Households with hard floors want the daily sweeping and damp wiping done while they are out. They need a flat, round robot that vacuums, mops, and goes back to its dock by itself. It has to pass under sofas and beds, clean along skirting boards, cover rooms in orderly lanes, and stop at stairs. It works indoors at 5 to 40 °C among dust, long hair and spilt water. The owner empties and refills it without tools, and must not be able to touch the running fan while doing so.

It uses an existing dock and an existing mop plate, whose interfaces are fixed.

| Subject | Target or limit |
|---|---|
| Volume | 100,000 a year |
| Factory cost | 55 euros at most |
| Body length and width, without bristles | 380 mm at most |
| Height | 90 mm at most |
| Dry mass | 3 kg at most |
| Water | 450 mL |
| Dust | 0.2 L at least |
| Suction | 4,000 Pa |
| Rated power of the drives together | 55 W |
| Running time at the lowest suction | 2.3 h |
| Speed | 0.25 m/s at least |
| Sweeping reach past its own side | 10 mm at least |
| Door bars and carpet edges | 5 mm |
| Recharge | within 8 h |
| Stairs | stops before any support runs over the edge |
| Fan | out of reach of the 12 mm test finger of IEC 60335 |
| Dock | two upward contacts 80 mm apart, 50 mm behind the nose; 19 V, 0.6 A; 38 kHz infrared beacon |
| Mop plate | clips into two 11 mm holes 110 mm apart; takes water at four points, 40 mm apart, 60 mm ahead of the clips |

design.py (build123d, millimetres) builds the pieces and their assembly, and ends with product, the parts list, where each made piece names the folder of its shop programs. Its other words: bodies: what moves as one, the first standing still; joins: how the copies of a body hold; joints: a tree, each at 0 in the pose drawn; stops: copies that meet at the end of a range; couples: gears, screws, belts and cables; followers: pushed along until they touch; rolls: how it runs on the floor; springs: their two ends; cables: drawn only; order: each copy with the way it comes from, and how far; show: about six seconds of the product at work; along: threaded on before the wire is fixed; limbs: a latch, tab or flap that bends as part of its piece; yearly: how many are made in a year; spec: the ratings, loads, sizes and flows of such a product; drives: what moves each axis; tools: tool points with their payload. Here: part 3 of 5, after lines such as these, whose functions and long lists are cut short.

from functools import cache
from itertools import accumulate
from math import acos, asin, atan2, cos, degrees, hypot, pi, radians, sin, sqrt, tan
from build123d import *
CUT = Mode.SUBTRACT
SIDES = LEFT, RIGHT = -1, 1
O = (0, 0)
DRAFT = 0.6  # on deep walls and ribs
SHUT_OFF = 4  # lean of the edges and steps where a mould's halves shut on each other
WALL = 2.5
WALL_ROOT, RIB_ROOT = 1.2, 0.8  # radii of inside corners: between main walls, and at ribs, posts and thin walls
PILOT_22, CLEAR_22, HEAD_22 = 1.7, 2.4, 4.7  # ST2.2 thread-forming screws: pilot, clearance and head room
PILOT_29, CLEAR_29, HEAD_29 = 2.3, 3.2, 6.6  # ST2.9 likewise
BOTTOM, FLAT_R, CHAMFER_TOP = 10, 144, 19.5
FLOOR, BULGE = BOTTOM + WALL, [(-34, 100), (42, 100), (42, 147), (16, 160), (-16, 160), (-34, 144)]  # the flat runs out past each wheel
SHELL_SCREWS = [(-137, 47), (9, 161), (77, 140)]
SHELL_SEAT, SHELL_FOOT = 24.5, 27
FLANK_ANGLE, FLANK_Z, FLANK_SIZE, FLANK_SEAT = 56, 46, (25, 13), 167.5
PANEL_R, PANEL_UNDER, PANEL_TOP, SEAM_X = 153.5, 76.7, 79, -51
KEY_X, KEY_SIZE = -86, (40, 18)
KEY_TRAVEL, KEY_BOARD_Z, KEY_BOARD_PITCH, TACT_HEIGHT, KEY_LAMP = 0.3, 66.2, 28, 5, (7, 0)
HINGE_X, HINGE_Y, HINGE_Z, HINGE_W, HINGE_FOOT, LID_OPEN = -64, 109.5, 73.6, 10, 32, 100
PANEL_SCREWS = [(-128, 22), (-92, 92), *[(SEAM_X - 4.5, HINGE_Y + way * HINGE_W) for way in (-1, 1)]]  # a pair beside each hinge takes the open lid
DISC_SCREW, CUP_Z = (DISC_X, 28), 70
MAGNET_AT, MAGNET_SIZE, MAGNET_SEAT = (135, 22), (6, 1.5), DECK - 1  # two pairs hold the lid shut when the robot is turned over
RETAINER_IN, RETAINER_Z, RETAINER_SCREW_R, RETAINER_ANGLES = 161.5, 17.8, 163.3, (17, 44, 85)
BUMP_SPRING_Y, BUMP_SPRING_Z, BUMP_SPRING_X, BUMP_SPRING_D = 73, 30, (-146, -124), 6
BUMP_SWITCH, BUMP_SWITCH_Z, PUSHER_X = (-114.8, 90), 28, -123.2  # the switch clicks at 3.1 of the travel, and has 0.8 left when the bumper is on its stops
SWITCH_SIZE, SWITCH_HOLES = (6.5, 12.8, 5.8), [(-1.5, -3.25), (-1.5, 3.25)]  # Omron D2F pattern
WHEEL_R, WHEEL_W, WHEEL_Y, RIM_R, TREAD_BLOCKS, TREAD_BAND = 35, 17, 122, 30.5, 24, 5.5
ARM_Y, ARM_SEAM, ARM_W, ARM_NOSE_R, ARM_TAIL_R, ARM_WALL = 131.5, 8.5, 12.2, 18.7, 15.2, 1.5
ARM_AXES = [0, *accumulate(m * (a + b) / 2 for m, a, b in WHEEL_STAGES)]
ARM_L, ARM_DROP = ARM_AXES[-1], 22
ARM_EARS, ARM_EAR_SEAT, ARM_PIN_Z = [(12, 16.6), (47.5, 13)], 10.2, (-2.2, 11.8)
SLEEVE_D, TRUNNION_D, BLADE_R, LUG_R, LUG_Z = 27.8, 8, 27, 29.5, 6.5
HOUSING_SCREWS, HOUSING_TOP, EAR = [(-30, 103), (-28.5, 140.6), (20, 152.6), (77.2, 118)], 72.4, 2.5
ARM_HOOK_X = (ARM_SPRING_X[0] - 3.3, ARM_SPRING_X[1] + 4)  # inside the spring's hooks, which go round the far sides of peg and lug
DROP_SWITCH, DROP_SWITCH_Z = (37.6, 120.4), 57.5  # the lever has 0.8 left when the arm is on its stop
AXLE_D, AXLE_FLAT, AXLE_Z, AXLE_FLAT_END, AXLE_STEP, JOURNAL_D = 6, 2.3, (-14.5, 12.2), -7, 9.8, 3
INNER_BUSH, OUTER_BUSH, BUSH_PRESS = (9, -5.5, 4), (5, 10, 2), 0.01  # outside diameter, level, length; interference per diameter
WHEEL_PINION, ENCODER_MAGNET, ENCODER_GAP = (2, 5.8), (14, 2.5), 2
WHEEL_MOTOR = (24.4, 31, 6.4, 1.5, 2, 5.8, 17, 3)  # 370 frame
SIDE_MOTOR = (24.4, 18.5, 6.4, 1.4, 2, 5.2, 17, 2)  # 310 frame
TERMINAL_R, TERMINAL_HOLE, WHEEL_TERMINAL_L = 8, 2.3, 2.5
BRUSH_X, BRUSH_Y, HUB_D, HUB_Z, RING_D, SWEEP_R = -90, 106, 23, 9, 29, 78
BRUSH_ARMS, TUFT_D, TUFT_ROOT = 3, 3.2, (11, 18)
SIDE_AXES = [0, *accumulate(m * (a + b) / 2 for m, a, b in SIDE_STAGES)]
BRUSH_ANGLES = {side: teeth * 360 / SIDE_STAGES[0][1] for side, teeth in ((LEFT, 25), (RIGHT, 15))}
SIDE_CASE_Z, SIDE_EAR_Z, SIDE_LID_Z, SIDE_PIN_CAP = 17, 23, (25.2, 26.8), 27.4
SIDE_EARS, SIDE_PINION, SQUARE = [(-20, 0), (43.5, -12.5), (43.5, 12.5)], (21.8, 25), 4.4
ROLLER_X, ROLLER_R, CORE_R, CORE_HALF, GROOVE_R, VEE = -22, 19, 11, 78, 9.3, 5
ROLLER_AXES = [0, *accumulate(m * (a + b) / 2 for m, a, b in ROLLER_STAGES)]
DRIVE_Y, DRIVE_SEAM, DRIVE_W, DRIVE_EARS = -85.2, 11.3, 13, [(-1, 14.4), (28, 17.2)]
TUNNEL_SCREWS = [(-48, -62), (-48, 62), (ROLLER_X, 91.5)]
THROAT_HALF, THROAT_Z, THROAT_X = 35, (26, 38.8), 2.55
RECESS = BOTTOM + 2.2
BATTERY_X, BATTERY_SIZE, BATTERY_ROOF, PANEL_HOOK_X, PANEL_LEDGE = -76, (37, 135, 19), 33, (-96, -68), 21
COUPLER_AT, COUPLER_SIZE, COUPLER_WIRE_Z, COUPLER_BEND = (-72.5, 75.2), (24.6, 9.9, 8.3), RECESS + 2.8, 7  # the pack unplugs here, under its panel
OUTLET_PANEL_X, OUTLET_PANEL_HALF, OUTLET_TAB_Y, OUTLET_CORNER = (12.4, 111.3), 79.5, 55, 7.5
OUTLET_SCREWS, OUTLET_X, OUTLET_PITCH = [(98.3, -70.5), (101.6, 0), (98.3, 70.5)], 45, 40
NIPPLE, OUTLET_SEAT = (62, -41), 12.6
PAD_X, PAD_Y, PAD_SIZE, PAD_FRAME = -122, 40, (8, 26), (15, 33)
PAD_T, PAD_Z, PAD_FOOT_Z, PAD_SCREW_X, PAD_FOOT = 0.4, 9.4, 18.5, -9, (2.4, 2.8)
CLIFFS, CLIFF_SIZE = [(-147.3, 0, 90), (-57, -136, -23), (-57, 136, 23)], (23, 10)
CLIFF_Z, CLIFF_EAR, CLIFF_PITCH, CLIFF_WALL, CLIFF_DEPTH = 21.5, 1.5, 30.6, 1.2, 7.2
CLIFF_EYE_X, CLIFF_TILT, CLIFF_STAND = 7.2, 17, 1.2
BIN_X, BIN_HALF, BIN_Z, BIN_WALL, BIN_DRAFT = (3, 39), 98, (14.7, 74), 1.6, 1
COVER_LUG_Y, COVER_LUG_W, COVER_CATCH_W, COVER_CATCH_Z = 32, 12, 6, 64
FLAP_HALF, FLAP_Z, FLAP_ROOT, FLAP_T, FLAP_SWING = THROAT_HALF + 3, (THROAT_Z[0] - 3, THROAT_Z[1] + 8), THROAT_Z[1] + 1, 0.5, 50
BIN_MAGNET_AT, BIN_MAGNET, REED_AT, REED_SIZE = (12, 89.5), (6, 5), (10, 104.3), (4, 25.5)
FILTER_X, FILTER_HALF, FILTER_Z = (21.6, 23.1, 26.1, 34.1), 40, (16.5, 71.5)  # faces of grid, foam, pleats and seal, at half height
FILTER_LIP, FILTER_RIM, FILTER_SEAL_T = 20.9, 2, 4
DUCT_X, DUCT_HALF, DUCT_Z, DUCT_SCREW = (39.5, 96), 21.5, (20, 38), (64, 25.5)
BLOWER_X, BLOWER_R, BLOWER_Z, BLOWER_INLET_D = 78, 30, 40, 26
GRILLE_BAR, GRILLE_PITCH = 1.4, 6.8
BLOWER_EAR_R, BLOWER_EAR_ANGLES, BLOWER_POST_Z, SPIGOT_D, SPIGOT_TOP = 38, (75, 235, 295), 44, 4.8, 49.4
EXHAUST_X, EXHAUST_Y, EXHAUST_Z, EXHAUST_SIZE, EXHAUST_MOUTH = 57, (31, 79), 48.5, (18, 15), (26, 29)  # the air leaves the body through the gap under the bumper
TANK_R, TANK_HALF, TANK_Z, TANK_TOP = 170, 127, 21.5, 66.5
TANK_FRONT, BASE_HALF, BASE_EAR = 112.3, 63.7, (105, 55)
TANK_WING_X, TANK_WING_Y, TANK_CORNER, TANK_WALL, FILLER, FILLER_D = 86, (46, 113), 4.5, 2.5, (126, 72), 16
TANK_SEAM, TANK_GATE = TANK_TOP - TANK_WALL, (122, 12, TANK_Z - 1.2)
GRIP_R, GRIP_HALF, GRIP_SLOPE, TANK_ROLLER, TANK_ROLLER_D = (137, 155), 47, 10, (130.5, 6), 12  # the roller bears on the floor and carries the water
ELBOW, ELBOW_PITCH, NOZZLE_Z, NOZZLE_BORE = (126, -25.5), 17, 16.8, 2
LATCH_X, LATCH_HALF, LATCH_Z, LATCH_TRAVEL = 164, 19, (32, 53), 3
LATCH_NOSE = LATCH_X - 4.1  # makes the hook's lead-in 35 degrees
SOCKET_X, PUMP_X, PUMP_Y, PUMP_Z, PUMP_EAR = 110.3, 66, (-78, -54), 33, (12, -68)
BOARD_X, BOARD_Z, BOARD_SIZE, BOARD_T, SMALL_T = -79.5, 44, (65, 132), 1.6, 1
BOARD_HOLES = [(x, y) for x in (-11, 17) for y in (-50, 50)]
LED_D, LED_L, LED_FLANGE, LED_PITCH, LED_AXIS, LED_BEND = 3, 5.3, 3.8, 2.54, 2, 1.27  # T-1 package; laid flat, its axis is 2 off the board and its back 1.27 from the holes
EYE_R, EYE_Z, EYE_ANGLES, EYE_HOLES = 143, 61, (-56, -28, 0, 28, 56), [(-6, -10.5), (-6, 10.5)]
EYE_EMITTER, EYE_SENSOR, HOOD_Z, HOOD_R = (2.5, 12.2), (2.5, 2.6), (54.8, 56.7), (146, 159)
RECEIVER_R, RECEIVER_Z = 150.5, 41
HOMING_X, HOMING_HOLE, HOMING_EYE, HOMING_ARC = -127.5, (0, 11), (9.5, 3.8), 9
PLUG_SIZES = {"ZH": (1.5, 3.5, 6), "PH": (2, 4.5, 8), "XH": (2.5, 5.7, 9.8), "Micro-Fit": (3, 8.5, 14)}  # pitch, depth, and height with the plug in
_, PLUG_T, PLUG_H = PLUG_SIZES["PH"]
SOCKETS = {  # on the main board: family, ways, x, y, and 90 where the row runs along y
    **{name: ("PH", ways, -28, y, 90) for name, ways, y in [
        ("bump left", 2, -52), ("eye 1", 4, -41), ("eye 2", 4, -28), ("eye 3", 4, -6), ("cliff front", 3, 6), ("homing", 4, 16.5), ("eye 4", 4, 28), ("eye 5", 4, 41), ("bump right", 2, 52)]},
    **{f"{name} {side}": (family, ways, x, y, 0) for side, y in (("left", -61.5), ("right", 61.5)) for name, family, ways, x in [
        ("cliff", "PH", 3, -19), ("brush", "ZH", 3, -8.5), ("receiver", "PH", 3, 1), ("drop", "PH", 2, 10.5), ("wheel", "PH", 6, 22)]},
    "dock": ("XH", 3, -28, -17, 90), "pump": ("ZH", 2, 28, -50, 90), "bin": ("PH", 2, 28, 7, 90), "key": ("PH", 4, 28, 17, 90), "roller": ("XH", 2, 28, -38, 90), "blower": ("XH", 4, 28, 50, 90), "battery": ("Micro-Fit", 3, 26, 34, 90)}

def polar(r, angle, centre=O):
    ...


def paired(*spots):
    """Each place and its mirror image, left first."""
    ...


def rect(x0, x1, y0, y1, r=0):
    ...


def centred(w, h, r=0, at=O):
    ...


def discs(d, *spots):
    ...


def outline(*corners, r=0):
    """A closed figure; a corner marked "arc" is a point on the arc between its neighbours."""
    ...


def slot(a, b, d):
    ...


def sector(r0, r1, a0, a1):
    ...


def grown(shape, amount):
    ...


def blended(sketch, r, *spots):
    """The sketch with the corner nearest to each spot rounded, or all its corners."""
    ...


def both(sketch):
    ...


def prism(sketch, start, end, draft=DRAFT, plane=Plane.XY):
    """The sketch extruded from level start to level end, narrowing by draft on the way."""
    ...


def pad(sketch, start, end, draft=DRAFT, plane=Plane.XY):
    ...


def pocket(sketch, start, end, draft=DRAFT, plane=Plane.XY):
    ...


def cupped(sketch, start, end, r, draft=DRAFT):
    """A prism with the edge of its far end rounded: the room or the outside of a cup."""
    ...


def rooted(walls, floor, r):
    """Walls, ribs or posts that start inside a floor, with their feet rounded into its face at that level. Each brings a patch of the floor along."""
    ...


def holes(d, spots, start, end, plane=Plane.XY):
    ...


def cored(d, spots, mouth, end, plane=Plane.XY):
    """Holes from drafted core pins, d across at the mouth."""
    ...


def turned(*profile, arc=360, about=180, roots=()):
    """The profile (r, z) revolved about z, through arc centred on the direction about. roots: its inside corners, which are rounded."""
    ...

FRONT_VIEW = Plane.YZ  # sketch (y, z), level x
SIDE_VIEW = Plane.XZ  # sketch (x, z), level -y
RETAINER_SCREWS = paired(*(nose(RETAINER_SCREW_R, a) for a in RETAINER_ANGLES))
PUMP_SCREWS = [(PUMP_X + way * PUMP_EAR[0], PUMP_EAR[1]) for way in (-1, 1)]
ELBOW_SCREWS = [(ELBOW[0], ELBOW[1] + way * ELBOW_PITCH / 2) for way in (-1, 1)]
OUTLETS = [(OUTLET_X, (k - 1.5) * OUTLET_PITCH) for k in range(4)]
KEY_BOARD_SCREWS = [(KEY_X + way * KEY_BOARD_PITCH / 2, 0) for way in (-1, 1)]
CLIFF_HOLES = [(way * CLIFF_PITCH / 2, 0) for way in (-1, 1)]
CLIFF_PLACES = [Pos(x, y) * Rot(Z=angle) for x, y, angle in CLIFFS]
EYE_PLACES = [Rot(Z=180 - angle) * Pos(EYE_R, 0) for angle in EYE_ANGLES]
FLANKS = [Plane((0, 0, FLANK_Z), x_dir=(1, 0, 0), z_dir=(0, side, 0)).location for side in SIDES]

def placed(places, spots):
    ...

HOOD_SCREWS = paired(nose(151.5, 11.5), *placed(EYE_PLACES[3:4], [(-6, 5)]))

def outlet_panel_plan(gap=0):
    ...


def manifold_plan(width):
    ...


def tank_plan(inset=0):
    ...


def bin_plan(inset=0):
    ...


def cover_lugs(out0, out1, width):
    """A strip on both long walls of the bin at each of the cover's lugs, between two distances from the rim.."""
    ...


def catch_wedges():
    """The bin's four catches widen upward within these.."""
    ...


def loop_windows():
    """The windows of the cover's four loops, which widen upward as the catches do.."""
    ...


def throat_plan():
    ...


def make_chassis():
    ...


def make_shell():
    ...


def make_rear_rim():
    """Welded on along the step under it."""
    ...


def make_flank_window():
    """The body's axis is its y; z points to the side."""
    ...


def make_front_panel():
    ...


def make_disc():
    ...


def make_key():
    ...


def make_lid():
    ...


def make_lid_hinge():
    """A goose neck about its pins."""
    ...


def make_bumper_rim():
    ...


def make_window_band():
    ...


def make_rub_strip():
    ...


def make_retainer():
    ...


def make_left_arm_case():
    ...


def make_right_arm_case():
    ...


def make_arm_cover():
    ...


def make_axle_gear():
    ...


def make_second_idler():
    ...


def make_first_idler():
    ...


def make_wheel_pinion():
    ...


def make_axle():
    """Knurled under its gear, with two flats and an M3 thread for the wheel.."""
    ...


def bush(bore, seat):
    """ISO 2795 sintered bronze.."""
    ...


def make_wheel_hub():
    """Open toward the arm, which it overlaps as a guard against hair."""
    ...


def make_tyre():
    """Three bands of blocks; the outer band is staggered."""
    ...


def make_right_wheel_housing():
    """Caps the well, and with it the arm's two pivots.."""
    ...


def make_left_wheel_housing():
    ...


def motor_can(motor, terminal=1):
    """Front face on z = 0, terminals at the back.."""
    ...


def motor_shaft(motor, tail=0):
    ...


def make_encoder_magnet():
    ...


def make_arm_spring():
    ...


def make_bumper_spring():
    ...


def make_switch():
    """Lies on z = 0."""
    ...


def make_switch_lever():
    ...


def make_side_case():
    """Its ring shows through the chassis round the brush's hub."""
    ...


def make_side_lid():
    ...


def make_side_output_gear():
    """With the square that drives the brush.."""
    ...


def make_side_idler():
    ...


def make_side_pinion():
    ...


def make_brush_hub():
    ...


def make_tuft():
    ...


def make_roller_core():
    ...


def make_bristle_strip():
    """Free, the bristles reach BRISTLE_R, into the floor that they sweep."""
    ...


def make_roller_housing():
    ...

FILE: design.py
def make_outlet_panel():
    x0, top = OUTLET_PANEL_X[0], RECESS - 0.2
    with BuildPart() as panel:
        pad(outlet_panel_plan() - both(slot(BASE_EAR, (130, BASE_EAR[1]), 16.8)), BOTTOM, top, 0)
        # two tabs in front, three screws behind
        pocket(both(rect(x0 - 1, x0 + 2, OUTLET_TAB_Y - 6, OUTLET_TAB_Y + 6)), BOTTOM, top, 0)
        pad(both(rect(x0 + 2, x0 + 3.8, OUTLET_TAB_Y - 5.5, OUTLET_TAB_Y + 5.5)), top, FLOOR + 1.7, 0)
        pad(both(rect(x0 - 2, x0 + 3, OUTLET_TAB_Y - 5.5, OUTLET_TAB_Y + 5.5)), FLOOR + 0.15, FLOOR + 1.7, 0)
        pad(discs(8.2, *OUTLET_SCREWS), top, OUTLET_SEAT + 1.8, 0)
        holes(6, OUTLET_SCREWS, BOTTOM, OUTLET_SEAT)
        holes(CLEAR_29, OUTLET_SCREWS, BOTTOM, TANK_Z)
        # four water outlets, and the tongue that places the manifold
        pad(manifold_plan(3.2), top, top + 0.6, 0)
        holes(1, OUTLETS, BOTTOM, top + 1)
        pocket(discs(3, *OUTLETS), BOTTOM, BOTTOM + 0.6, 45)
    return panel.part


def make_manifold():
    z = RECESS - 0.2
    with BuildPart() as manifold:
        pad(manifold_plan(6.4), z, z + 3.8)
        pocket(manifold_plan(3.4), z, z + 2.4)
        pad(discs(3.3, NIPPLE), z + 3.8, z + 10, 1)
        holes(1.4, [NIPPLE], z, z + 10)
    return manifold.part


def make_charging_pad():
    """Bent from strip; the foot takes a screw and the lead's ring terminal."""
    half, t, r = PAD_SIZE[0] / 2, PAD_T, 2 * PAD_T
    with BuildPart() as contact:
        with BuildSketch(SIDE_VIEW):
            with BuildLine():
                FilletPolyline((half - t / 2, FLOOR), (half - t / 2, PAD_Z + t / 2), (t / 2 - half, PAD_Z + t / 2), (t / 2 - half, PAD_FOOT_Z + t / 2), (PAD_SCREW_X - PAD_FOOT[0], PAD_FOOT_Z + t / 2), radius=r + t / 2)
                offset(amount=t / 2, side=Side.BOTH, kind=Kind.INTERSECTION)
            make_face()
        extrude(amount=PAD_SIZE[1] / 2, both=True)
        pocket(rect(half - 1, half + 1, -20, 20), FLOOR, FLOOR + 2, 0)
        pocket(rect(-20, PAD_SCREW_X - PAD_FOOT[0], -20, 20), PAD_FOOT_Z - 1, PAD_FOOT_Z + 2, 0)
        pocket(both(rect(-20, 0, PAD_FOOT[1], 20)), FLOOR, PAD_FOOT_Z + 2, 0)
        holes(CLEAR_22, [(PAD_SCREW_X, 0)], PAD_FOOT_Z - 1, PAD_FOOT_Z + 2)
    return contact.part


def make_battery():
    """Four 18650 cells, two by two, in shrink sleeve.."""
    w, length, h = BATTERY_SIZE
    with BuildPart() as pack:
        pad(slot((-(w - h) / 2, h / 2), ((w - h) / 2, h / 2), h), -length / 2, length / 2, 0, SIDE_VIEW)
        fillet(pack.faces().filter_by(Axis.Y).edges(), 1)
    return pack.part


def make_battery_coupler():
    """Plug and receptacle, mated, with the latch on top.."""
    length, width, height = COUPLER_SIZE
    with BuildPart() as coupler:
        pad(centred(length, width), 0, 5.8, 0)
        pad(centred(length / 2, 3.4), 5.8, height, 0)
    return coupler.part


def sheet(plan, thickness):
    """A flat piece cut from sheet or laminate.."""
    with BuildPart() as part:
        pad(plan, 0, thickness, 0)
    return part.part


BATTERY_PAD = (20, 40, 3)


def make_battery_pad():
    return sheet(centred(*BATTERY_PAD[:2], 2), BATTERY_PAD[2])



OUTLET_PORT = (DUCT_HALF - 3.2, DUCT_Z[0] + 2.6, DUCT_Z[1] - 2.6)  # half width, sill and lintel
GASKET_T, GASKET_W = 2, 3.4
GASKETS = {"throat": (2 * THROAT_HALF, THROAT_Z[1] - THROAT_Z[0]), "duct": (2 * OUTLET_PORT[0], OUTLET_PORT[2] - OUTLET_PORT[1])}
BLOWER_GASKET = (BLOWER_INLET_D, BLOWER_INLET_D + 9, 3)
SILENCER = (*(size + 2 for size in EXHAUST_MOUTH), 8)


def port_plan(grow=0):
    half, sill, lintel = OUTLET_PORT
    return rect(-half - grow, half + grow, sill - grow, lintel + grow, 2)


def make_bin():
    (z0, z1), (x0, x1) = BIN_Z, BIN_X
    with BuildPart() as tub:
        add(cupped(bin_plan(), z1, z0, RIB_ROOT + BIN_WALL, BIN_DRAFT))
        pocket(bin_plan(BIN_WALL), z1, z0 + BIN_WALL, BIN_DRAFT)
        # the filters stand between two ribs, whose lips hold them against the rear wall
        ribs = both(rect(FILTER_LIP - 2.4, x1, FILTER_HALF + 0.2, FILTER_HALF + 2.6) + rect(FILTER_LIP - 2.4, FILTER_LIP, FILTER_HALF - 3.6, FILTER_HALF + 1))
        ribs = blended(ribs, RIB_ROOT, *paired((FILTER_LIP, FILTER_HALF + 0.2)))
        add(prism(ribs, z0 + BIN_WALL, FILTER_Z[1] - 0.2) & prism(bin_plan(BIN_WALL - 0.3), z1, z0, BIN_DRAFT))
        # inside corners: where the ribs meet the rear wall, and all round the floor
        joints = [(x1 - BIN_WALL, side * y, (z0 + z1) / 2) for side in SIDES for y in (FILTER_HALF + 0.2, FILTER_HALF + 2.6)]
        fillet([tub.edges().sort_by_distance(spot)[0] for spot in joints], RIB_ROOT + 0.2)
        fillet(tub.edges().filter_by_position(Axis.Z, z0 + BIN_WALL - 0.01, z0 + BIN_WALL + 0.01), RIB_ROOT - 0.1)
        # four catches for the cover: a long ramp on, and 45 degrees off
        for x, way in zip(BIN_X, (-1, 1)):
            catch = outline(*[(x + way * out, z) for out, z in [(-0.6, z1), (0.1, z1), (0.8, COVER_CATCH_Z + 1.2), (0.8, COVER_CATCH_Z + 0.7), (-0.6, COVER_CATCH_Z - 0.7)]])
            add((prism(catch, -BIN_HALF, BIN_HALF, 0, SIDE_VIEW) & catch_wedges()).solids())
        pad(discs(BIN_MAGNET[0] + 2.8, BIN_MAGNET_AT) - discs(BIN_MAGNET[0] + 0.1, BIN_MAGNET_AT), z0 + BIN_WALL, z0 + BIN_WALL + BIN_MAGNET[1])  # seat of the magnet that reports the bin
        pocket(throat_plan(), x0 - 1, x0 + 4, 0, FRONT_VIEW)
        pocket(port_plan(), x1 + 1, x1 - 4, 0, FRONT_VIEW)
    return tub.part


FLAP_SIZE, FLAP_MID = (2 * FLAP_HALF, FLAP_Z[1] - FLAP_Z[0]), sum(FLAP_Z) / 2


def make_bin_flap():
    """Bonded along its top, inside the inlet. The air bends it in and is turned down by it; at rest it lies on the wall and keeps the dirt in."""
    return sheet(centred(*FLAP_SIZE, 2), FLAP_T)


def make_reed_sensor():
    """The blower runs only while the bin's magnet holds it closed."""
    return dowel(*REED_SIZE)


def make_bin_cover():
    top, mid = BIN_Z[1], sum(BIN_X) / 2
    with BuildPart() as cover:
        pad(bin_plan(), top, top + 1.8, 0)
        pad(bin_plan(BIN_WALL + 0.15) - bin_plan(BIN_WALL + 1.4), top, top - 2.3, 0)
        # two ribs hold the filters down, either side of the grid's gate
        pad(both(rect(FILTER_X[0] + 0.5, BIN_X[1] - 2.5, 3, FILTER_HALF) - rect(FILTER_X[0] + 2, BIN_X[1], 0, FILTER_HALF - 1.5)), top, FILTER_Z[1] + 0.1, 0)
        # four loops that spring over the bin's catches
        pad(cover_lugs(-0.5, 1.5, COVER_LUG_W), top, top + 1.8, 0)
        pad(cover_lugs(0.12, 1.5, COVER_LUG_W), top, COVER_CATCH_Z - 2.5)
        add(loop_windows().solids(), mode=CUT)
        # two finger wells to pinch it by
        for spot in paired((mid, 58)):
            add(rooted(cupped(centred(23, 21, 5, spot), top + 0.4, top - 10, RIB_ROOT + BIN_WALL, 2), top, RIB_ROOT))
            add(cupped(centred(20, 18, 3.5, spot), top + 1.8, top - 8.4, RIB_ROOT, 2), mode=CUT)
    return cover.part


FILTER_SIZE = (2 * FILTER_HALF, FILTER_Z[1] - FILTER_Z[0])
FILTER_FACE, SEAL_WINDOW = [tuple(size - 2 * rim for size in FILTER_SIZE) for rim in (FILTER_RIM, FILTER_SEAL_T)]


def make_filter_grid():
    """A tray for the foam, with a coarse screen against hair. Two wedges on its back press it, and the pleated filter, onto the seal."""
    (w, h), (back, floor, rim, _) = FILTER_SIZE, FILTER_X
    low, high = [back - FILTER_LIP - 0.03 + way * h / 2 * tan(radians(BIN_DRAFT)) + (way + 1) * h / 2 * tan(radians(DRAFT)) for way in (-1, 1)]
    with BuildPart() as grid:
        pad(centred(w, h, 1), 0, floor - back, 0)
        pad(centred(w, h, 1) - centred(*FILTER_FACE, 1), floor - back, rim - back)
        with GridLocations(6.2, 12.6, 12, 4):
            Box(4.4, 10.8, 10, mode=CUT)
        for side in SIDES:
            pad(outline((1 - h / 2, 0), (1 - h / 2, -low), (h / 2 - 1, 0.04 - high), (h / 2 - 1, 0)), side * (w / 2 - 2.2), side * (w / 2 - 0.6), 0, FRONT_VIEW)
    return grid.part


def make_foam_filter():
    return sheet(centred(*FILTER_FACE, 1), FILTER_X[2] - FILTER_X[1])


def make_filter_seal():
    """Stuck to the filter's frame, and squeezed by 30% against the bin's rear wall, round the outlet."""
    return sheet(centred(*FILTER_SIZE, 3) - centred(*SEAL_WINDOW, 2), FILTER_SEAL_T)


def make_hepa_filter():
    (w, h), depth, pleats = FILTER_SIZE, FILTER_X[3] - FILTER_X[2], 18
    folds = [((k / pleats / 2 - 0.5) * (w - 3), 0.5 + (depth - 1.5) * (k % 2)) for k in range(2 * pleats + 1)]
    with BuildPart() as hepa:
        pad(centred(w, h, 1) - centred(*FILTER_FACE), 0, depth, 0)
        pad(outline(*folds, *[(x, z + 0.9) for x, z in reversed(folds)]), 1 - h / 2, h / 2 - 1, 0, SIDE_VIEW)
    return hepa.part


def gasket_plan(name):
    w, h = GASKETS[name]
    return centred(w + 2 * GASKET_W, h + 2 * GASKET_W, 2 + GASKET_W) - centred(w, h, 2)


def make_throat_gasket():
    return sheet(gasket_plan("throat"), GASKET_T)


def make_duct_gasket():
    return sheet(gasket_plan("duct"), GASKET_T)


def make_blower_gasket():
    return sheet(discs(BLOWER_GASKET[1]) - discs(BLOWER_GASKET[0]), BLOWER_GASKET[2])


def make_inlet_duct():
    (x0, x1), (z0, z1) = DUCT_X, DUCT_Z
    with BuildPart() as duct:
        pad(rect(x0, x1, -DUCT_HALF, DUCT_HALF, 0.5), z0, z1, BIN_DRAFT)
        pad(slot(*paired(DUCT_SCREW), 6), z0, z0 + 2, 0)
        holes(CLEAR_22, paired(DUCT_SCREW), z0, z0 + 2)
        add(ALONG_X * cupped(port_plan(0.6), x0, x1 - WALL, WALL_ROOT), mode=CUT)
        # a grille keeps fingers from the impeller while the bin is out
        bars = [centred(2 * BLOWER_INLET_D, GRILLE_BAR, 0, (BLOWER_X, k * GRILLE_PITCH)) for k in (-1, 0, 1)]
        pocket(discs(BLOWER_INLET_D, (BLOWER_X, 0)) - bars, z1 - 4, z1, 0)
    return duct.part


def make_blower():
    """Volute, motor and driver of the bought unit; its inlet face is z = 0."""
    w, h = EXHAUST_SIZE
    outlet = (EXHAUST_X - BLOWER_X, EXHAUST_Z - BLOWER_Z)
    ears = [polar(BLOWER_EAR_R, a) for a in BLOWER_EAR_ANGLES]
    with BuildPart() as blower:
        pad(discs(2 * BLOWER_R), 0, 17, 0)
        fillet(blower.edges().filter_by(GeomType.CIRCLE), 4)
        pad(centred(w, h, 3, outlet), 0, -EXHAUST_Y[0] - 7, 0, SIDE_VIEW)
        pad(Sketch() + [slot(polar(BLOWER_R - 3, a), ear, 10.6) for a, ear in zip(BLOWER_EAR_ANGLES, ears)], 6, 8, 0)
        holes(7, ears, 6, 8)
        add(turned((0, 1.5), (26, 1.5), (28.3, 4), (28.3, 13), (26, 15.5), (0, 15.5)), mode=CUT)
        pocket(centred(w - 3, h - 3, 1.5, outlet), -2, -EXHAUST_Y[0] - 7, 0, SIDE_VIEW)
        holes(BLOWER_INLET_D, [O], 0, 2)
        pad(discs(30), 17, 24, 0)
        pad(outline(*[polar(24, a) for a in (0, 120, 240)], r=5), 24, 25.2, 0)
        pad(centred(10, 4.5, 0, (-2, 8)), 25.2, 28, 0)
        holes(3.1, [O], 15, 23)
    return blower.part


def make_impeller():
    with BuildPart() as impeller:
        pad(discs(50), 13, 14.4, 0)
        with BuildSketch(Plane.XY.offset(13)):
            with PolarLocations(0, 9):
                add(outline((11, 0), (*polar(18.5, 24), "arc"), polar(24.8, 52), polar(24.6, 55.5), (*polar(17.8, 27), "arc"), polar(10.6, 5)))
        extrude(amount=-9.5)
        pad(discs(50) - discs(BLOWER_INLET_D), 2.4, 3.5, 0)
        pad(discs(9), 13, 8, 15)
        pad(discs(3), 14, 22.8, 0)
    return impeller.part


def make_grommet():
    with BuildPart() as grommet:
        add(turned((SPIGOT_D / 2, 0), (5, 0), (5, 2), (3.5, 2), (3.5, 4), (5, 4), (5, 6), (SPIGOT_D / 2, 6)))
    return grommet.part


def make_exhaust_duct():
    """A soft horn that is stretched over the blower's outlet ; z runs with the air."""
    length = EXHAUST_Y[1] - EXHAUST_Y[0]
    throat = [size - 0.8 for size in EXHAUST_SIZE]
    with BuildPart() as duct:
        for wall, mode in ((1.8, Mode.ADD), (0, CUT)):
            sections = [Pos(Z=z) * centred(w + 2 * wall, h + 2 * wall, 3 + wall) for (w, h), z in [(throat, 0), (throat, 8), (EXHAUST_MOUTH, length - SILENCER[2]), (EXHAUST_MOUTH, length)]]
            loft(sections, ruled=True, mode=mode)
    return duct.part


def make_silencer():
    return sheet(centred(*SILENCER[:2], 3), SILENCER[2])


# ---------------------------------------------------------------- water path

def make_tank():
    floor = TANK_Z + TANK_WALL
    niche = rect(LATCH_X - 2.6, 180, -LATCH_HALF, LATCH_HALF) + rect(LATCH_NOSE - 0.4, LATCH_X, -6.5, 6.5)
    with BuildPart() as tank:
        pad(tank_plan(), TANK_SEAM, TANK_Z)
        corners = paired((TANK_R - TANK_WALL, LATCH_HALF + 1.8), (TANK_FRONT, TANK_HALF - TANK_WALL))
        add(cupped(blended(tank_plan(TANK_WALL) - grown(niche, 1.8), 1.8, *corners), TANK_SEAM, floor, WALL_ROOT), mode=CUT)
        # niche of the latch, with two ribs that guide it
        pocket(niche - both(rect(LATCH_X + 0.6, LATCH_X + 1.8, LATCH_HALF - 5.6, LATCH_HALF + 1)), TANK_SEAM, floor)
        pad(discs(2.9, (LATCH_X, 0)), floor, floor + 2, 0)  # seat of its spring
        pad((base_plan(1.85) - base_plan(3.1)) & rect(0, GRIP_R[0], -BASE_HALF, BASE_HALF), TANK_Z, TANK_GATE[2], 0)  # tongue that places the base
        pad(discs(5, TANK_GATE[:2]), TANK_Z, TANK_GATE[2], 0)  # seat of the sprue
        # drain, and bosses for the outlet elbow
        pad(discs(5, *ELBOW_SCREWS), floor, floor + 5)
        holes(PILOT_22, ELBOW_SCREWS, TANK_Z, floor + 3.7)
        holes(3, [ELBOW], TANK_Z, floor)
    return tank.part


def make_tank_lid():
    with BuildPart() as lid:
        pad(tank_plan(), TANK_SEAM, TANK_TOP, 0)
        tongue = tank_plan(TANK_WALL + 0.15) - tank_plan(TANK_WALL + 1.4) - rect(LATCH_X - 6, 180, -LATCH_HALF - 3, LATCH_HALF + 3)
        pad(tongue, TANK_SEAM, TANK_SEAM - 2, 0)
        pad(sector(TANK_R - 2.1, TANK_R - 0.2, -6.2, 6.2), TANK_SEAM, LATCH_Z[1] + 2)  # apron over the latch
        pocket(rect(LATCH_NOSE - 0.3, LATCH_X + 0.3, -6.3, 6.3), TANK_SEAM, TANK_TOP, 0)
        # sunken filler
        pad(discs(FILLER_D + 14, FILLER), TANK_SEAM, TANK_SEAM - 2, 0)
        holes(FILLER_D + 10, [FILLER], TANK_TOP, TANK_SEAM)
        holes(FILLER_D, [FILLER], TANK_SEAM - 2, TANK_TOP)
    return lid.part


def make_fill_plug():
    """With a vent and a tab to lift it by.."""
    r = FILLER_D / 2
    with BuildPart() as plug:
        add(turned((0, 1.6), (r + 2, 1.6), (r + 2, 0), (r + 0.3, 0), (r + 0.3, -2.1), (r + 0.7, -2.6), (r - 0.6, -4.5), (r - 1.8, -4.5), (r - 1.8, 0), (0, 0)))
        pad(rect(r, r + 4.2, -3, 3, 1.5), 0.6, 1.6, 0)
        holes(1.3, [O], -1, 2)
    return plug.part


def base_form(lift):
    """The underside of the tank's base, which carries on the chassis' chamfer, raised by lift."""
    return turned((0, BOTTOM + lift), (FLAT_R, BOTTOM + lift), (TANK_R + 5, BOTTOM + lift + (TANK_R + 5 - FLAT_R) * 0.37), (TANK_R + 5, 30), (0, 30))


def base_plan(inset=0):
    return rect(TANK_FRONT + 0.4 + inset, 180, -BASE_HALF + inset, BASE_HALF - inset) & discs(2 * (TANK_R - 0.5 - inset))


def grip_plan(grow=0):
    with BuildSketch() as grip:
        add(sector(GRIP_R[0] - grow, GRIP_R[1] + grow, -30, 30) & rect(0, 180, -GRIP_HALF - grow, GRIP_HALF + grow))
        fillet(grip.vertices(), 3 + grow)
    return grip.sketch


def nozzle_notch():
    """Where the elbow's nozzle leaves the base.."""
    return prism(rect(TANK_FRONT - 1, TANK_FRONT + 4, ELBOW[1] - 4.9, ELBOW[1] + 4.9), BOTTOM + 2.1, TANK_Z + 1, -SHUT_OFF)


def roller_window():
    return prism(centred(TANK_ROLLER_D - 1, 9.6, 0, (TANK_ROLLER[0], 0)), 0, BOTTOM + 3, 0)

def make_tank_base():
    x, z = TANK_ROLLER
    ears = paired(BASE_EAR)
    with BuildPart() as base:
        add(prism(base_plan(), TANK_Z, BOTTOM) & base_form(0.2))
        room = (prism(blended(base_plan(1.7), WALL_ROOT, *paired((TANK_FRONT, BASE_HALF))), TANK_Z + 1, BOTTOM) & base_form(2)).solid()
        feet = [(TANK_FRONT, 0, BOTTOM), *[(FLAT_R + 5, side * BASE_HALF, BOTTOM + 6) for side in SIDES]]
        room = room.fillet(RIB_ROOT, [room.edges().sort_by_distance(spot)[0] for spot in feet])
        add(room - rooted(prism(grip_plan(1.7), BOTTOM, TANK_Z - 2.3, GRIP_SLOPE), BOTTOM + 2, RIB_ROOT), mode=CUT)
        # two rails that cross the finger recess, carry the roller and lift it onto a sill
        rails = outline((x - 16.5, BOTTOM + 1), (x - 3.2, z - 4.4), (x + 3.2, z - 4.4), (GRIP_R[0] + 2, BOTTOM + 0.4), (FLAT_R, BOTTOM + 0.4), (166, TANK_Z - 3.3), (166, TANK_Z - 2), (x + 5, TANK_Z - 2.5), (x + 5, BOTTOM + 1))
        side_view, slabs = prism(rails, -9, 9, 0, SIDE_VIEW), prism(both(rect(110, 170, 4.7, 7.3)), TANK_Z, 0)
        add([rail & side_view for rail in rooted(slabs & prism(rect(100, GRIP_R[0] - 1, -9, 9), 0, BOTTOM + 1, 0), BOTTOM + 0.2, RIB_ROOT)])
        for hollow in (prism(grip_plan(), BOTTOM, TANK_Z - 4, GRIP_SLOPE) - slabs).solids():
            corners = [edge for edge in hollow.edges() if edge.center().Z > TANK_Z - 4.1 or (edge.center().Z > BOTTOM + 1 and abs(edge.center().Y) < 9)]
            add(hollow.fillet(RIB_ROOT, corners), mode=CUT)
        add(side_view & slabs)
        add(roller_window(), mode=CUT)
        holes(1.95, [TANK_ROLLER], -9, 9, SIDE_VIEW)
        pad(both(slot(BASE_EAR, (TANK_FRONT - 5, BASE_EAR[1]), 16) + rect(BASE_EAR[0], TANK_FRONT + 1.5, BASE_EAR[1] - 8, BASE_EAR[1] + 8)), BOTTOM + 0.2, RECESS - 0.2, 0)
        pad(both(rect(TANK_FRONT + 0.25, TANK_FRONT + 1.5, BASE_EAR[1] - 8, BASE_EAR[1] + 8)), RECESS - 0.2, TANK_Z)  # over the ears the wall draws the other way
        holes(11, ears, BOTTOM, RECESS)
        add(nozzle_notch(), mode=CUT)
    return base.part


def make_tank_roller():
    with BuildPart() as roller:
        pad(discs(TANK_ROLLER_D), 0, 4.4)
        chamfer(roller.edges().sort_by(Axis.Z)[-1], 0.6)
        pocket(discs(8.2) - discs(4.6), 4.4, 1.4, 0)
        mirror(about=Plane.XY)
        holes(2.15, [O], -5, 5)
    return roller.part


def make_latch():
    """Slides down against its spring; the hook on top catches behind the shell."""
    z0, z1 = LATCH_Z
    with BuildPart() as latch:
        pad(rect(-LATCH_HALF + 0.7, LATCH_HALF - 0.7, z0, TANK_SEAM - 0.05), LATCH_X, LATCH_X - 2, 0, FRONT_VIEW)
        pad(outline((LATCH_X, z1), (LATCH_X, TANK_TOP + 3), (LATCH_X - 0.4, TANK_TOP + 3), (LATCH_NOSE, TANK_TOP + 0.4), (LATCH_NOSE, TANK_TOP - 0.4), (LATCH_X - 2, TANK_SEAM), (LATCH_X - 2, z1)), -6, 6, 0, SIDE_VIEW)
        (frame,) = rooted(prism(rect(-12.6, 12.6, z0, z1, 3), LATCH_X - 0.5, TANK_R - 0.8, 1), LATCH_X, RIB_ROOT)
        add(ALONG_X * (frame & prism(rect(-LATCH_HALF, LATCH_HALF, z0, TANK_SEAM), 0, TANK_R, 0)))
        add(ALONG_X * cupped(rect(-10.4, 10.4, z0 + 2.2, z1 - 2.2, 1.5), TANK_R - 0.8, LATCH_X, RIB_ROOT, 1), mode=CUT)
        pad(discs(2.9, (LATCH_X, 0)), z0 + 1, z0 - 2, 0)  # seat of the spring
        foot = TANK_Z + TANK_WALL + LATCH_TRAVEL
        pad(Sketch() + [rect(s * (LATCH_HALF - 5), s * (LATCH_HALF - 0.7), foot, z0) for s in SIDES], LATCH_X, LATCH_X - 2, 0, FRONT_VIEW)  # legs that end its travel
    return latch.part


def make_elbow():
    """Screwed under the tank's drain; its nozzle plugs into the water socket."""
    x, y = ELBOW
    with BuildPart() as elbow:
        pad(slot(*ELBOW_SCREWS, 6) + discs(10, ELBOW), TANK_Z, TANK_Z - 1.8, 0)
        pad(discs(7.4, ELBOW), TANK_Z - 1, NOZZLE_Z - 2.6)
        pad(discs(4.2, (y, NOZZLE_Z)), x - 2, SOCKET_X - 4, DRAFT, FRONT_VIEW)
        holes(7.4, [ELBOW], TANK_Z, TANK_Z - 0.8)
        pocket(discs(4.2, ELBOW), TANK_Z, NOZZLE_Z - 1.2)
        cored(NOZZLE_BORE, [(y, NOZZLE_Z)], SOCKET_X - 4, x - 1.5, FRONT_VIEW)
        holes(CLEAR_22, ELBOW_SCREWS, TANK_Z, TANK_Z - 2)
    return elbow.part


def make_valve():
    """Its flange seals the elbow, and its slit opens only when the pump draws.."""
    with BuildPart() as valve:
        add(turned((1.3, 0.2), (3.5, 0.2), (3.5, -0.8), (1.9, -0.8), (1.2, -3.2), (0.6, -3.2)))
    return valve.part


def make_water_socket():
    """Soft."""
    with BuildPart() as socket:
        add(turned((1.75, -12), (3.4, -12), (3.5, -2.5), (4.2, -2.5), (4.2, -1), (3.5, -1), (3.5, 1), (4.2, 1), (4.2, 2), (2.5, 2), (1.7, 0.8)))
    return socket.part


PUMP_PORTS = [(NIPPLE[0], PUMP_Z), (2 * PUMP_X - NIPPLE[0], PUMP_Z)]  # outlet, inlet
PUMP_TERMINAL_PITCH = 8
PUMP_TERMINALS = [(PUMP_X + way * PUMP_TERMINAL_PITCH / 2, PUMP_Z) for way in (-1, 1)]


def make_pump():
    """Head, motor and foot of the bought diaphragm pump.."""
    y0, y1 = PUMP_Y
    with BuildPart() as pump:
        pad(centred(16, 16, 3, (PUMP_X, PUMP_Z)), -y1, -y1 + 10, 0, SIDE_VIEW)
        pad(discs(15.5, (PUMP_X, PUMP_Z)), -y1 + 10, -y0, 0, SIDE_VIEW)
        pad(slot(*PUMP_SCREWS, 6) + rect(PUMP_X - 4, PUMP_X + 4, y0, y1 - 2), PUMP_Z - 8, PUMP_Z - 6, 0)
        holes(CLEAR_22, PUMP_SCREWS, PUMP_Z - 8, PUMP_Z - 6)
        pad(discs(3, *PUMP_PORTS), -y1, -y1 - 5, 0, SIDE_VIEW)
        holes(1.6, PUMP_PORTS, -y1 + 3, -y1 - 5, SIDE_VIEW)
        holes(11, [(PUMP_X, PUMP_Z)], -y1 + 2, -y1 + 4, SIDE_VIEW)
        holes(8, [(PUMP_X, PUMP_Z)], -y1 + 6, -y1 + 9.2, SIDE_VIEW)
        holes(1.6, [(PUMP_X, PUMP_Z)], -y1 + 9, -y0, SIDE_VIEW)
        pad(Sketch() + [centred(0.5, 2, 0, spot) for spot in PUMP_TERMINALS], -y0, -y0 + 1, 0, SIDE_VIEW)
    return pump.part


def make_pump_crank():
    with BuildPart() as crank:
        pad(discs(1.5, (PUMP_X, PUMP_Z)), -PUMP_Y[1] + 8, -PUMP_Y[0], 0, SIDE_VIEW)
        pad(discs(5, (PUMP_X + 0.8, PUMP_Z)), -PUMP_Y[1] + 6.2, -PUMP_Y[1] + 9, 0, SIDE_VIEW)
    return crank.part


def hose(*corners, radius):
    """Silicone, 2.6 x 4.."""
    with BuildPart() as part:
        with BuildLine() as way:
            FilletPolyline(*corners, radius=radius)
        with BuildSketch(Plane(way.line @ 0, z_dir=way.line % 0)):
            Circle(2)
            Circle(1.3, mode=CUT)
        sweep()
    return part.part


def make_feed_hose():
    return hose((SOCKET_X - 4.5, ELBOW[1], NOZZLE_Z), (82, ELBOW[1], NOZZLE_Z), (PUMP_PORTS[1][0] + 2, -34, NOZZLE_Z + 3), (PUMP_PORTS[1][0], -41, PUMP_Z), (PUMP_PORTS[1][0], PUMP_Y[1] + 0.5, PUMP_Z), radius=7)


def make_outlet_hose():
    return hose((NIPPLE[0], PUMP_Y[1] + 0.5, PUMP_Z), (*NIPPLE, PUMP_Z), (*NIPPLE, RECESS + 4.5), radius=7)



RECEIVER_EYE, RECEIVER_SOCKET, ENCODER_SOCKET, EYE_SOCKET, KEY_SOCKET = (10.5, 0), (5.6, 0), (10.5, 0), (-2, 0), (0, 1)
BOARDS = {  # corners (x0, x1, y0, y1), thickness, holes (diameter, places)
    "main": ((-BOARD_SIZE[0] / 2, BOARD_SIZE[0] / 2, -BOARD_SIZE[1] / 2, BOARD_SIZE[1] / 2), BOARD_T, (CLEAR_22, BOARD_HOLES)),
    "key": ((-18, 18, -9, 9), 1.2, (CLEAR_22, [(x - KEY_X, y) for x, y in KEY_BOARD_SCREWS])),
    "cliff": ((-18.5, 18.5, -5, 5), SMALL_T, (CLEAR_22, CLIFF_HOLES)),
    "eye": ((-10, 17, -15.5, 15.5), SMALL_T, (CLEAR_22, EYE_HOLES)),
    "receiver": ((-3.5, 13.5, -7, 7), SMALL_T, (CLEAR_22, [O])),
    "homing": ((-3.5, 12.5, -14.5, 14.5), SMALL_T, (CLEAR_22, paired(HOMING_HOLE))),
    "encoder": ((-10, 18.5, -10.5, 10.5), SMALL_T, (WHEEL_MOTOR[2] + 0.2, [O]))}


def board(name):
    corners, thickness, (d, spots) = BOARDS[name]
    return sheet(rect(*corners, 2) - discs(d, *spots), thickness)


def make_main_board():
    return board("main")


def make_key_board():
    return board("key")


def make_cliff_board():
    return board("cliff")


def make_eye_board():
    return board("eye")


def make_receiver_board():
    return board("receiver")


def make_homing_board():
    return board("homing")


def make_encoder_board():
    """Lies on the motor's end cap, round its boss; the two terminals pass through it."""
    with BuildPart() as encoder:
        add(board("encoder"))
        holes(TERMINAL_HOLE, paired((0, TERMINAL_R)), 0, SMALL_T)
    return encoder.part


def cliff_room(gap=0):
    return centred(*(size - 2 * (CLIFF_WALL + gap) for size in CLIFF_SIZE), 0.8)


def make_cliff_window():
    """A dark cup that hangs in the chassis by two ears; z = 0 under the ears."""
    with BuildPart() as window:
        pad(centred(*CLIFF_SIZE, 2), CLIFF_EAR, -8.5)
        pad(slot(*CLIFF_HOLES, 5.4), 0, CLIFF_EAR, 0)
        pocket(cliff_room(), CLIFF_EAR, -CLIFF_DEPTH)
        pocket(discs(2.8), -CLIFF_DEPTH, -CLIFF_DEPTH - 0.5, 30)  # room for the vestige of the hood's gate
        holes(CLEAR_22, CLIFF_HOLES, 0, CLIFF_EAR)
    return window.part


def make_cliff_hood():
    """Stands on the window's floor."""
    top, low, inner, outer, half = CLIFF_EAR - 0.05, -CLIFF_DEPTH, 3.6, CLIFF_EYE_X + 2, LED_FLANGE / 2 + 0.4
    with BuildPart() as hood:
        pad(cliff_room(0.1), top, low)
        for way in (-1, 1):
            seat = outline(*[(way * x, z) for x, z in [(inner, top), (outer, top), (outer - 0.1, top - 3), (outer - 0.1 - (top - 3 - low) * tan(radians(CLIFF_TILT)), low), (inner + 0.1, low)]])
            well = (prism(seat, -5, 5, 0, SIDE_VIEW) & prism(centred(30, 2 * half), top, low)).solid()
            add(well.fillet(RIB_ROOT, [edge for edge in well.edges() if edge.bounding_box().size.Z > 1]), mode=CUT)
        add(cupped(centred(2 * inner - 2, 2 * half, WALL_ROOT), top, low + 1.2, RIB_ROOT), mode=CUT)
    return hood.part


def make_eye_hood():
    """One arc on the chassis carries the five eye boards. Each lens lies 8 deep in a channel of its own,."""
    (x0, x1, y0, y1), (under, floor) = BOARDS["eye"][0], HOOD_Z
    back, flange, lens = EYE_EMITTER[0] - 2, LED_FLANGE / 2 + 0.2, LED_D / 2 + 0.2
    at_eyes = lambda plan: Sketch() + EYE_PLACES * plan
    channels = both(Sketch() + [rect(back, back + 5, y - flange, y + flange) + rect(back, x1 + 1, y - lens, y + lens) for _, y in (EYE_EMITTER, EYE_SENSOR)])
    hollows = both(rect(back, x1 - 1.4, EYE_SENSOR[1] + flange + 1.3, EYE_EMITTER[1] - flange - 1.3))
    bosses = placed(EYE_PLACES, EYE_HOLES)
    with BuildPart() as hood:
        pad(sector(*HOOD_R, 180 + EYE_ANGLES[0], 180 + EYE_ANGLES[-1]) + at_eyes(rect(x0, x1, y0, y1)), under, floor, 0)
        pad(at_eyes(rect(back - 1.4, x1, y0, y1)) + discs(5.2, *bosses), floor, EYE_Z)
        pocket(at_eyes(channels + hollows), EYE_Z, floor)
        holes(10.4, paired(SHELL_SCREWS[0]), under, floor)  # the shell's front screw wells pass
        cored(PILOT_22, bosses, EYE_Z, under)
        holes(CLEAR_22, HOOD_SCREWS, under, floor)
        # fin between the two homing receivers: each sees the dock only on its own side
        pad(rect(-HOOD_R[1], -EYE_R - x0 - 0.5, -0.8, 0.8), under, RECEIVER_Z + SMALL_T + 0.3)
    return hood.part


def infrared_lamp(flat):
    """Emitter or phototransistor."""
    r, pins = LED_D / 2, paired((0, LED_PITCH / 2))
    body = turned((0, 0), (LED_FLANGE / 2, 0), (LED_FLANGE / 2, 1), (r, 1), (r, LED_L - r), (*polar(r, 45, (0, LED_L - r)), "arc"), (0, LED_L))
    with BuildPart() as lamp:
        add(Pos(LED_BEND, 0, LED_AXIS) * Rot(Y=90) * body if flat else Pos(Z=CLIFF_STAND) * Rot(Y=CLIFF_TILT) * body)
        pad(Sketch() + [centred(0.5, 0.5, 0, pin) for pin in pins], 0, (LED_AXIS if flat else CLIFF_STAND) + 0.25, 0)
        if flat:
            pad(Sketch() + [rect(0, LED_BEND + 0.2, y - 0.25, y + 0.25) for _, y in pins], LED_AXIS - 0.25, LED_AXIS + 0.25, 0)
    return lamp.part


def make_dock_receiver():
    """Vishay Minicast package.."""
    with BuildPart() as eye:
        pad(centred(2.8, 5), 0, 7, 0)
        pad(discs(4, (0, 4)), 1.4, 2.9, 20, FRONT_VIEW)
    return eye.part


def make_tact_switch():
    """6 x 6 mm.."""
    with BuildPart() as switch:
        pad(centred(6, 6, 0.3), 0, 3.5, 0)
        holes(3.6, [O], 3.5, 2 - KEY_TRAVEL)
    return switch.part


def make_tact_plunger():
    with BuildPart() as plunger:
        pad(discs(3.5), 2, TACT_HEIGHT, 0)
    return plunger.part


def plug_name(family, ways):
    return f"{dict(ZH='Small plug', PH='Plug', XH='Power plug').get(family, 'Battery plug')} {ways} way"


def plug(family, ways):
    """A keyed header with its crimp plug in, the row along x.."""
    pitch, depth, height = PLUG_SIZES[family]
    width = pitch * (ways + 1) - 0.1
    with BuildPart() as part:
        pad(centred(width, depth), 0, height - 2, 0)
        pad(centred(width - 1, depth - 1), height - 2, height, 0)
        pocket(centred(max(pitch * (ways - 1) - 1, 1), 1, 0, (0, depth / 2)), 2, height - 2, 0)
    return part.part


# ---------------------------------------------------------------- standard parts

def screw(d, length, tapping=True):
    """Pan head with a cross recess; the shank points to -z."""
    head_d, head_h = {2: (3.8, 1.66) if tapping else (4, 1.6), 2.2: (4.2, 1.83), 2.5: (5, 2.1), 2.9: (5.5, 2.4), 3: (5.6, 2.4)}[d]
    r, tip_r, tip = d / 2, d / 10 if tapping else 0.38 * d, 0.8 * d if tapping else 0.12 * d
    with BuildPart() as part:
        add(turned((0, -length), (tip_r, -length), (r, tip - length), (r, 0), (head_d / 2, 0), (head_d / 2, head_h / 2), (head_d / 3.1, head_h), (0, head_h)))
        pocket(centred(0.55 * head_d, 0.14 * head_d) + centred(0.14 * head_d, 0.55 * head_d), head_h, 0.4 * head_h, 0)
    return part.part


def dowel(d, length, edge=None):
    """An ISO 2338 pin, or a disc magnet."""
    with BuildPart() as pin:
        pad(discs(d), 0, length, 0)
        chamfer(pin.edges().filter_by(GeomType.CIRCLE), edge or d / 10)
    return pin.part


def o_ring(bore, cord):
    with BuildPart() as ring:
        Torus((bore + cord) / 2, cord / 2)
    return ring.part


# ---------------------------------------------------------------- places

FLIP = Rot(X=180)
NAME = {LEFT: "left", RIGHT: "right"}
ARM = {s: Plane((0, s * ARM_Y, WHEEL_R), x_dir=(1, 0, 0), z_dir=(0, s, 0)).location for s in SIDES}
ARMS = list(ARM.values())
BRUSH = {s: Pos(BRUSH_X, s * BRUSH_Y) for s in SIDES}
BRUSHES = list(BRUSH.values())
HUBS = [BRUSH[s] * Rot(Z=BRUSH_ANGLES[s]) for s in SIDES]
ROLLER = Plane((ROLLER_X, 0, ROLLER_R), x_dir=(1, 0, 0), z_dir=(0, 1, 0)).location
DRIVE = Plane((ROLLER_X, DRIVE_Y, ROLLER_R), x_dir=(0, 0, 1), z_dir=(0, -1, 0)).location
WHEEL_MOTORS = [arm * Pos(ARM_L, 0) for arm in ARMS]
SIDE_MOTORS = [brush * Pos(SIDE_AXES[2], 0, SIDE_LID_Z[1]) * FLIP for brush in BRUSHES]
ROLLER_MOTOR_AT = DRIVE * Pos(ROLLER_AXES[2], 0)
ENCODERS = [motor * Pos(Z=-WHEEL_MOTOR[1]) * FLIP for motor in WHEEL_MOTORS]
BUMP_SWITCHES = [Pos(BUMP_SWITCH[0], -BUMP_SWITCH[1], BUMP_SWITCH_Z) * Rot(Z=180), Pos(*BUMP_SWITCH, BUMP_SWITCH_Z + SWITCH_SIZE[2]) * Rot(Y=180)]
DROP_SWITCHES = [Pos(DROP_SWITCH[0], -DROP_SWITCH[1], DROP_SWITCH_Z + SWITCH_SIZE[2]) * FLIP, Pos(*DROP_SWITCH, DROP_SWITCH_Z)]
CLIFF_BOARDS = [place * Pos(Z=CLIFF_Z + CLIFF_EAR) for place in CLIFF_PLACES]
EYE_BOARDS = [place * Pos(Z=EYE_Z) for place in EYE_PLACES]
RECEIVERS = [Rot(Z=s * FLANK_ANGLE) * Pos(RECEIVER_R, 0, RECEIVER_Z) for s in SIDES]
HOMING = Pos(HOMING_X, 0, RECEIVER_Z) * Rot(Z=180)
KEY_BOARD = Pos(KEY_X, 0, KEY_BOARD_Z - BOARDS["key"][1])
BOARD_TOP = Pos(BOARD_X, 0, BOARD_Z + BOARD_T)
ALONG_X = FRONT_VIEW.location
LYING = Pos(Z=PLUG_T / 2) * ALONG_X  # a side-entry plug, whose lead leaves along x
PLUGS = {name: (family, ways, BOARD_TOP * Pos(x, y) * Rot(Z=angle)) for name, (family, ways, x, y, angle) in SOCKETS.items()}
SENSOR_PLUGS = {  # at the far end of each lead: its board, ways and place
    **{f"eye {k}": (f"Eye board-{k}", 4, at * Pos(*EYE_SOCKET, SMALL_T) * Rot(Z=180) * LYING) for k, at in enumerate(EYE_BOARDS, 1)},
    **{f"cliff {name}": (f"Cliff board-{k}", 3, at * Pos(Z=SMALL_T)) for k, (name, at) in enumerate(zip(("front", "left", "right"), CLIFF_BOARDS), 1)},
    **{f"receiver {NAME[s]}": (f"Receiver board-{k}", 3, at * Pos(*RECEIVER_SOCKET, SMALL_T) * Rot(Z=90)) for k, (s, at) in enumerate(zip(SIDES, RECEIVERS), 1)},
    **{f"wheel {NAME[s]}": (f"Encoder board-{k}", 6, at * Pos(*ENCODER_SOCKET, SMALL_T) * LYING) for k, (s, at) in enumerate(zip(SIDES, ENCODERS), 1)},
    "homing": ("Homing board-1", 4, HOMING * Pos(Z=SMALL_T) * Rot(Z=90)),
    "key": ("Key board-1", 4, KEY_BOARD * Pos(*KEY_SOCKET) * Rot(Z=90) * FLIP * LYING)}
ALL_PLUGS = [*[("Main board-1", (family, ways), at) for family, ways, at in PLUGS.values()], *[(owner, ("PH", ways), at) for owner, ways, at in SENSOR_PLUGS.values()]]


def on(places, spots, z, turn=Pos()):
    """A place at each spot of each frame, at level z."""
    return [place * Pos(*spot, z) * turn for place in places for spot in spots]


def at_level(spots, z, turn=Pos()):
    return on([Pos()], spots, z, turn)


def motor_screws(places, motor, plate):
    return on(places, paired((0, motor[6] / 2)), plate)


def plugs(*kind):
    return [at for _, other, at in ALL_PLUGS if other == kind]


def leaning(x, z, lean):
    """Where a gasket or filter lies on a face that leans with the bin's draft."""
    return Pos(x, 0, z) * Rot(Y=lean) * ALONG_X


FLAP = leaning(BIN_X[0] + BIN_WALL + (BIN_Z[1] - FLAP_MID) * tan(radians(BIN_DRAFT)), FLAP_MID, -BIN_DRAFT)


if __name__ == "__main__":
    draft = tan(radians(BIN_DRAFT))
    throat_z, duct_z, filter_z = sum(THROAT_Z) / 2, sum(DUCT_Z) / 2, sum(FILTER_Z) / 2
    filters = [leaning(FILTER_X[0], filter_z, BIN_DRAFT) * Pos(Z=x - FILTER_X[0]) for x in FILTER_X]
    exhaust = Plane((EXHAUST_X, EXHAUST_Y[0], EXHAUST_Z), x_dir=(1, 0, 0), z_dir=(0, 1, 0)).location
    st20x12, st22x6, st22x9, st29x9 = screw(2, 12), screw(2.2, 6.5), screw(2.2, 9.5), screw(2.9, 9.5)
    switch, lever = make_switch(), make_switch_lever()
    flat_lamp, standing_lamp = infrared_lamp(True), infrared_lamp(False)
    assembly = Compound(children=[
        Pos() * make_chassis(),  # Chassis-1
        Pos() * make_shell(),  # Shell-1
        Pos() * make_rear_rim(),  # Rear rim-1
        *FLANKS * make_flank_window(),  # Flank window
        *at_level(paired(*SHELL_SCREWS), SHELL_SEAT, FLIP) * st29x9,  # Shell screw
        Pos() * make_front_panel(),  # Front panel-1
        Pos() * make_disc(),  # Disc-1
        *at_level(paired(*PANEL_SCREWS, DISC_SCREW), CUP_Z - 2, FLIP) * st22x6,  # Top screw
        Pos() * make_key(),  # Key-1
        Pos() * make_lid(),  # Lid-1
        *[Pos(HINGE_X, s * HINGE_Y, HINGE_Z) * SIDE_VIEW.location for s in SIDES] * make_lid_hinge(),  # Lid hinge
        *at_level(paired(MAGNET_AT), PANEL_UNDER - MAGNET_SIZE[1]) * dowel(*MAGNET_SIZE, 0.15),  # Lid magnet
        *at_level(paired(MAGNET_AT), MAGNET_SEAT) * dowel(*MAGNET_SIZE, 0.15),  # Deck magnet
        Pos() * make_bumper_rim(),  # Bumper rim-1
        Pos() * make_window_band(),  # Window band-1
        Pos() * make_rub_strip(),  # Rub strip-1
        Pos() * make_retainer(),  # Retainer-1
        *at_level(RETAINER_SCREWS, RETAINER_Z + 1.9, FLIP) * st22x6,  # Retainer screw
        *at_level(paired((BUMP_SPRING_X[0], BUMP_SPRING_Y)), BUMP_SPRING_Z, ALONG_X) * make_bumper_spring(),  # Bumper spring
        *BUMP_SWITCHES * switch,  # Bump switch
        *BUMP_SWITCHES * lever,  # Bump lever
        *at_level(placed(BUMP_SWITCHES, SWITCH_HOLES), BUMP_SWITCH_Z + SWITCH_SIZE[2]) * st20x12,  # Bump switch screw
        ARM[LEFT] * make_left_arm_case(),  # Left arm case-1
        ARM[RIGHT] * make_right_arm_case(),  # Right arm case-1
        *ARMS * make_arm_cover(),  # Arm cover
        *on(ARMS, paired(*ARM_EARS), ARM_EAR_SEAT) * st22x6,  # Arm screw
        *on(ARMS, [O], INNER_BUSH[1]) * bush(AXLE_D, INNER_BUSH),  # Inner bush
        *on(ARMS, [O], OUTER_BUSH[1]) * bush(JOURNAL_D, OUTER_BUSH),  # Outer bush
        *on(ARMS, [(x, 0) for x in ARM_AXES[1:3]], ARM_PIN_Z[0]) * dowel(2, 14),  # Arm pin
        *ARMS * make_axle(),  # Axle
        *ARMS * make_axle_gear(),  # Axle gear
        *on(ARMS, [(ARM_AXES[1], 0)], 0) * make_second_idler(),  # Second idler
        *on(ARMS, [(ARM_AXES[2], 0)], 0) * make_first_idler(),  # First idler
        *on(WHEEL_MOTORS, [O], WHEEL_PINION[0]) * make_wheel_pinion(),  # Wheel pinion
        *WHEEL_MOTORS * motor_can(WHEEL_MOTOR, WHEEL_TERMINAL_L),  # Wheel motor
        *WHEEL_MOTORS * motor_shaft(WHEEL_MOTOR, ENCODER_GAP + ENCODER_MAGNET[1]),  # Wheel rotor
        *motor_screws(WHEEL_MOTORS, WHEEL_MOTOR, ARM_WALL) * screw(3, 4, False),  # Wheel motor screw
        *ENCODERS * make_encoder_board(),  # Encoder board
        *on(ENCODERS, [O], SMALL_T + ENCODER_GAP) * make_encoder_magnet(),  # Encoder magnet
        *ARMS * make_wheel_hub(),  # Wheel hub
        *ARMS * make_tyre(),  # Tyre
        *on(ARMS, [O], AXLE_Z[0] - 1.5, FLIP) * screw(3, 6, False),  # Wheel screw
        Pos() * make_left_wheel_housing(),  # Left wheel housing-1
        Pos() * make_right_wheel_housing(),  # Right wheel housing-1
        *at_level(paired(*HOUSING_SCREWS), WHEEL_R + EAR) * st29x9,  # Housing screw
        *at_level(paired((ARM_HOOK_X[0], ARM_Y + LUG_Z)), WHEEL_R + LUG_R, ALONG_X) * make_arm_spring(),  # Arm spring
        *DROP_SWITCHES * switch,  # Drop switch
        *DROP_SWITCHES * lever,  # Drop lever
        *at_level(placed(DROP_SWITCHES, SWITCH_HOLES), DROP_SWITCH_Z, FLIP) * st20x12,  # Drop switch screw
        *BRUSHES * make_side_case(),  # Side case
        *BRUSHES * make_side_lid(),  # Side lid
        *on(BRUSHES, SIDE_EARS, SIDE_LID_Z[1]) * st22x9,  # Side case screw
        *on(BRUSHES, [(SIDE_AXES[1], 0)], SIDE_CASE_Z - 1) * dowel(1.5, 10),  # Side pin
        *HUBS * make_side_output_gear(),  # Side output gear
        *on(BRUSHES, [(SIDE_AXES[1], 0)], 0) * make_side_idler(),  # Side idler
        *on(BRUSHES, [(SIDE_AXES[2], 0)], SIDE_PINION[0]) * make_side_pinion(),  # Side pinion
        *SIDE_MOTORS * motor_can(SIDE_MOTOR),  # Side motor
        *SIDE_MOTORS * motor_shaft(SIDE_MOTOR),  # Side rotor
        *motor_screws(SIDE_MOTORS, SIDE_MOTOR, SIDE_LID_Z[1] - SIDE_LID_Z[0]) * screw(2, 4, False),  # Side motor screw
        *HUBS * make_brush_hub(),  # Brush hub
        *[hub * Rot(Z=360 * k / BRUSH_ARMS) for hub in HUBS for k in range(BRUSH_ARMS)] * make_tuft(),  # Tuft

        *on(HUBS, [O], HUB_Z - 1, FLIP) * st22x9,  # Brush screw
        Pos() * make_roller_housing(),  # Roller housing-1
        *at_level(TUNNEL_SCREWS, ROLLER_R + EAR) * st29x9,  # Roller housing screw
        ROLLER * make_roller_core(),  # Roller core-1
        *[ROLLER * Rot(Z=a) for a in (0, 180)] * make_bristle_strip(),  # Bristle strip
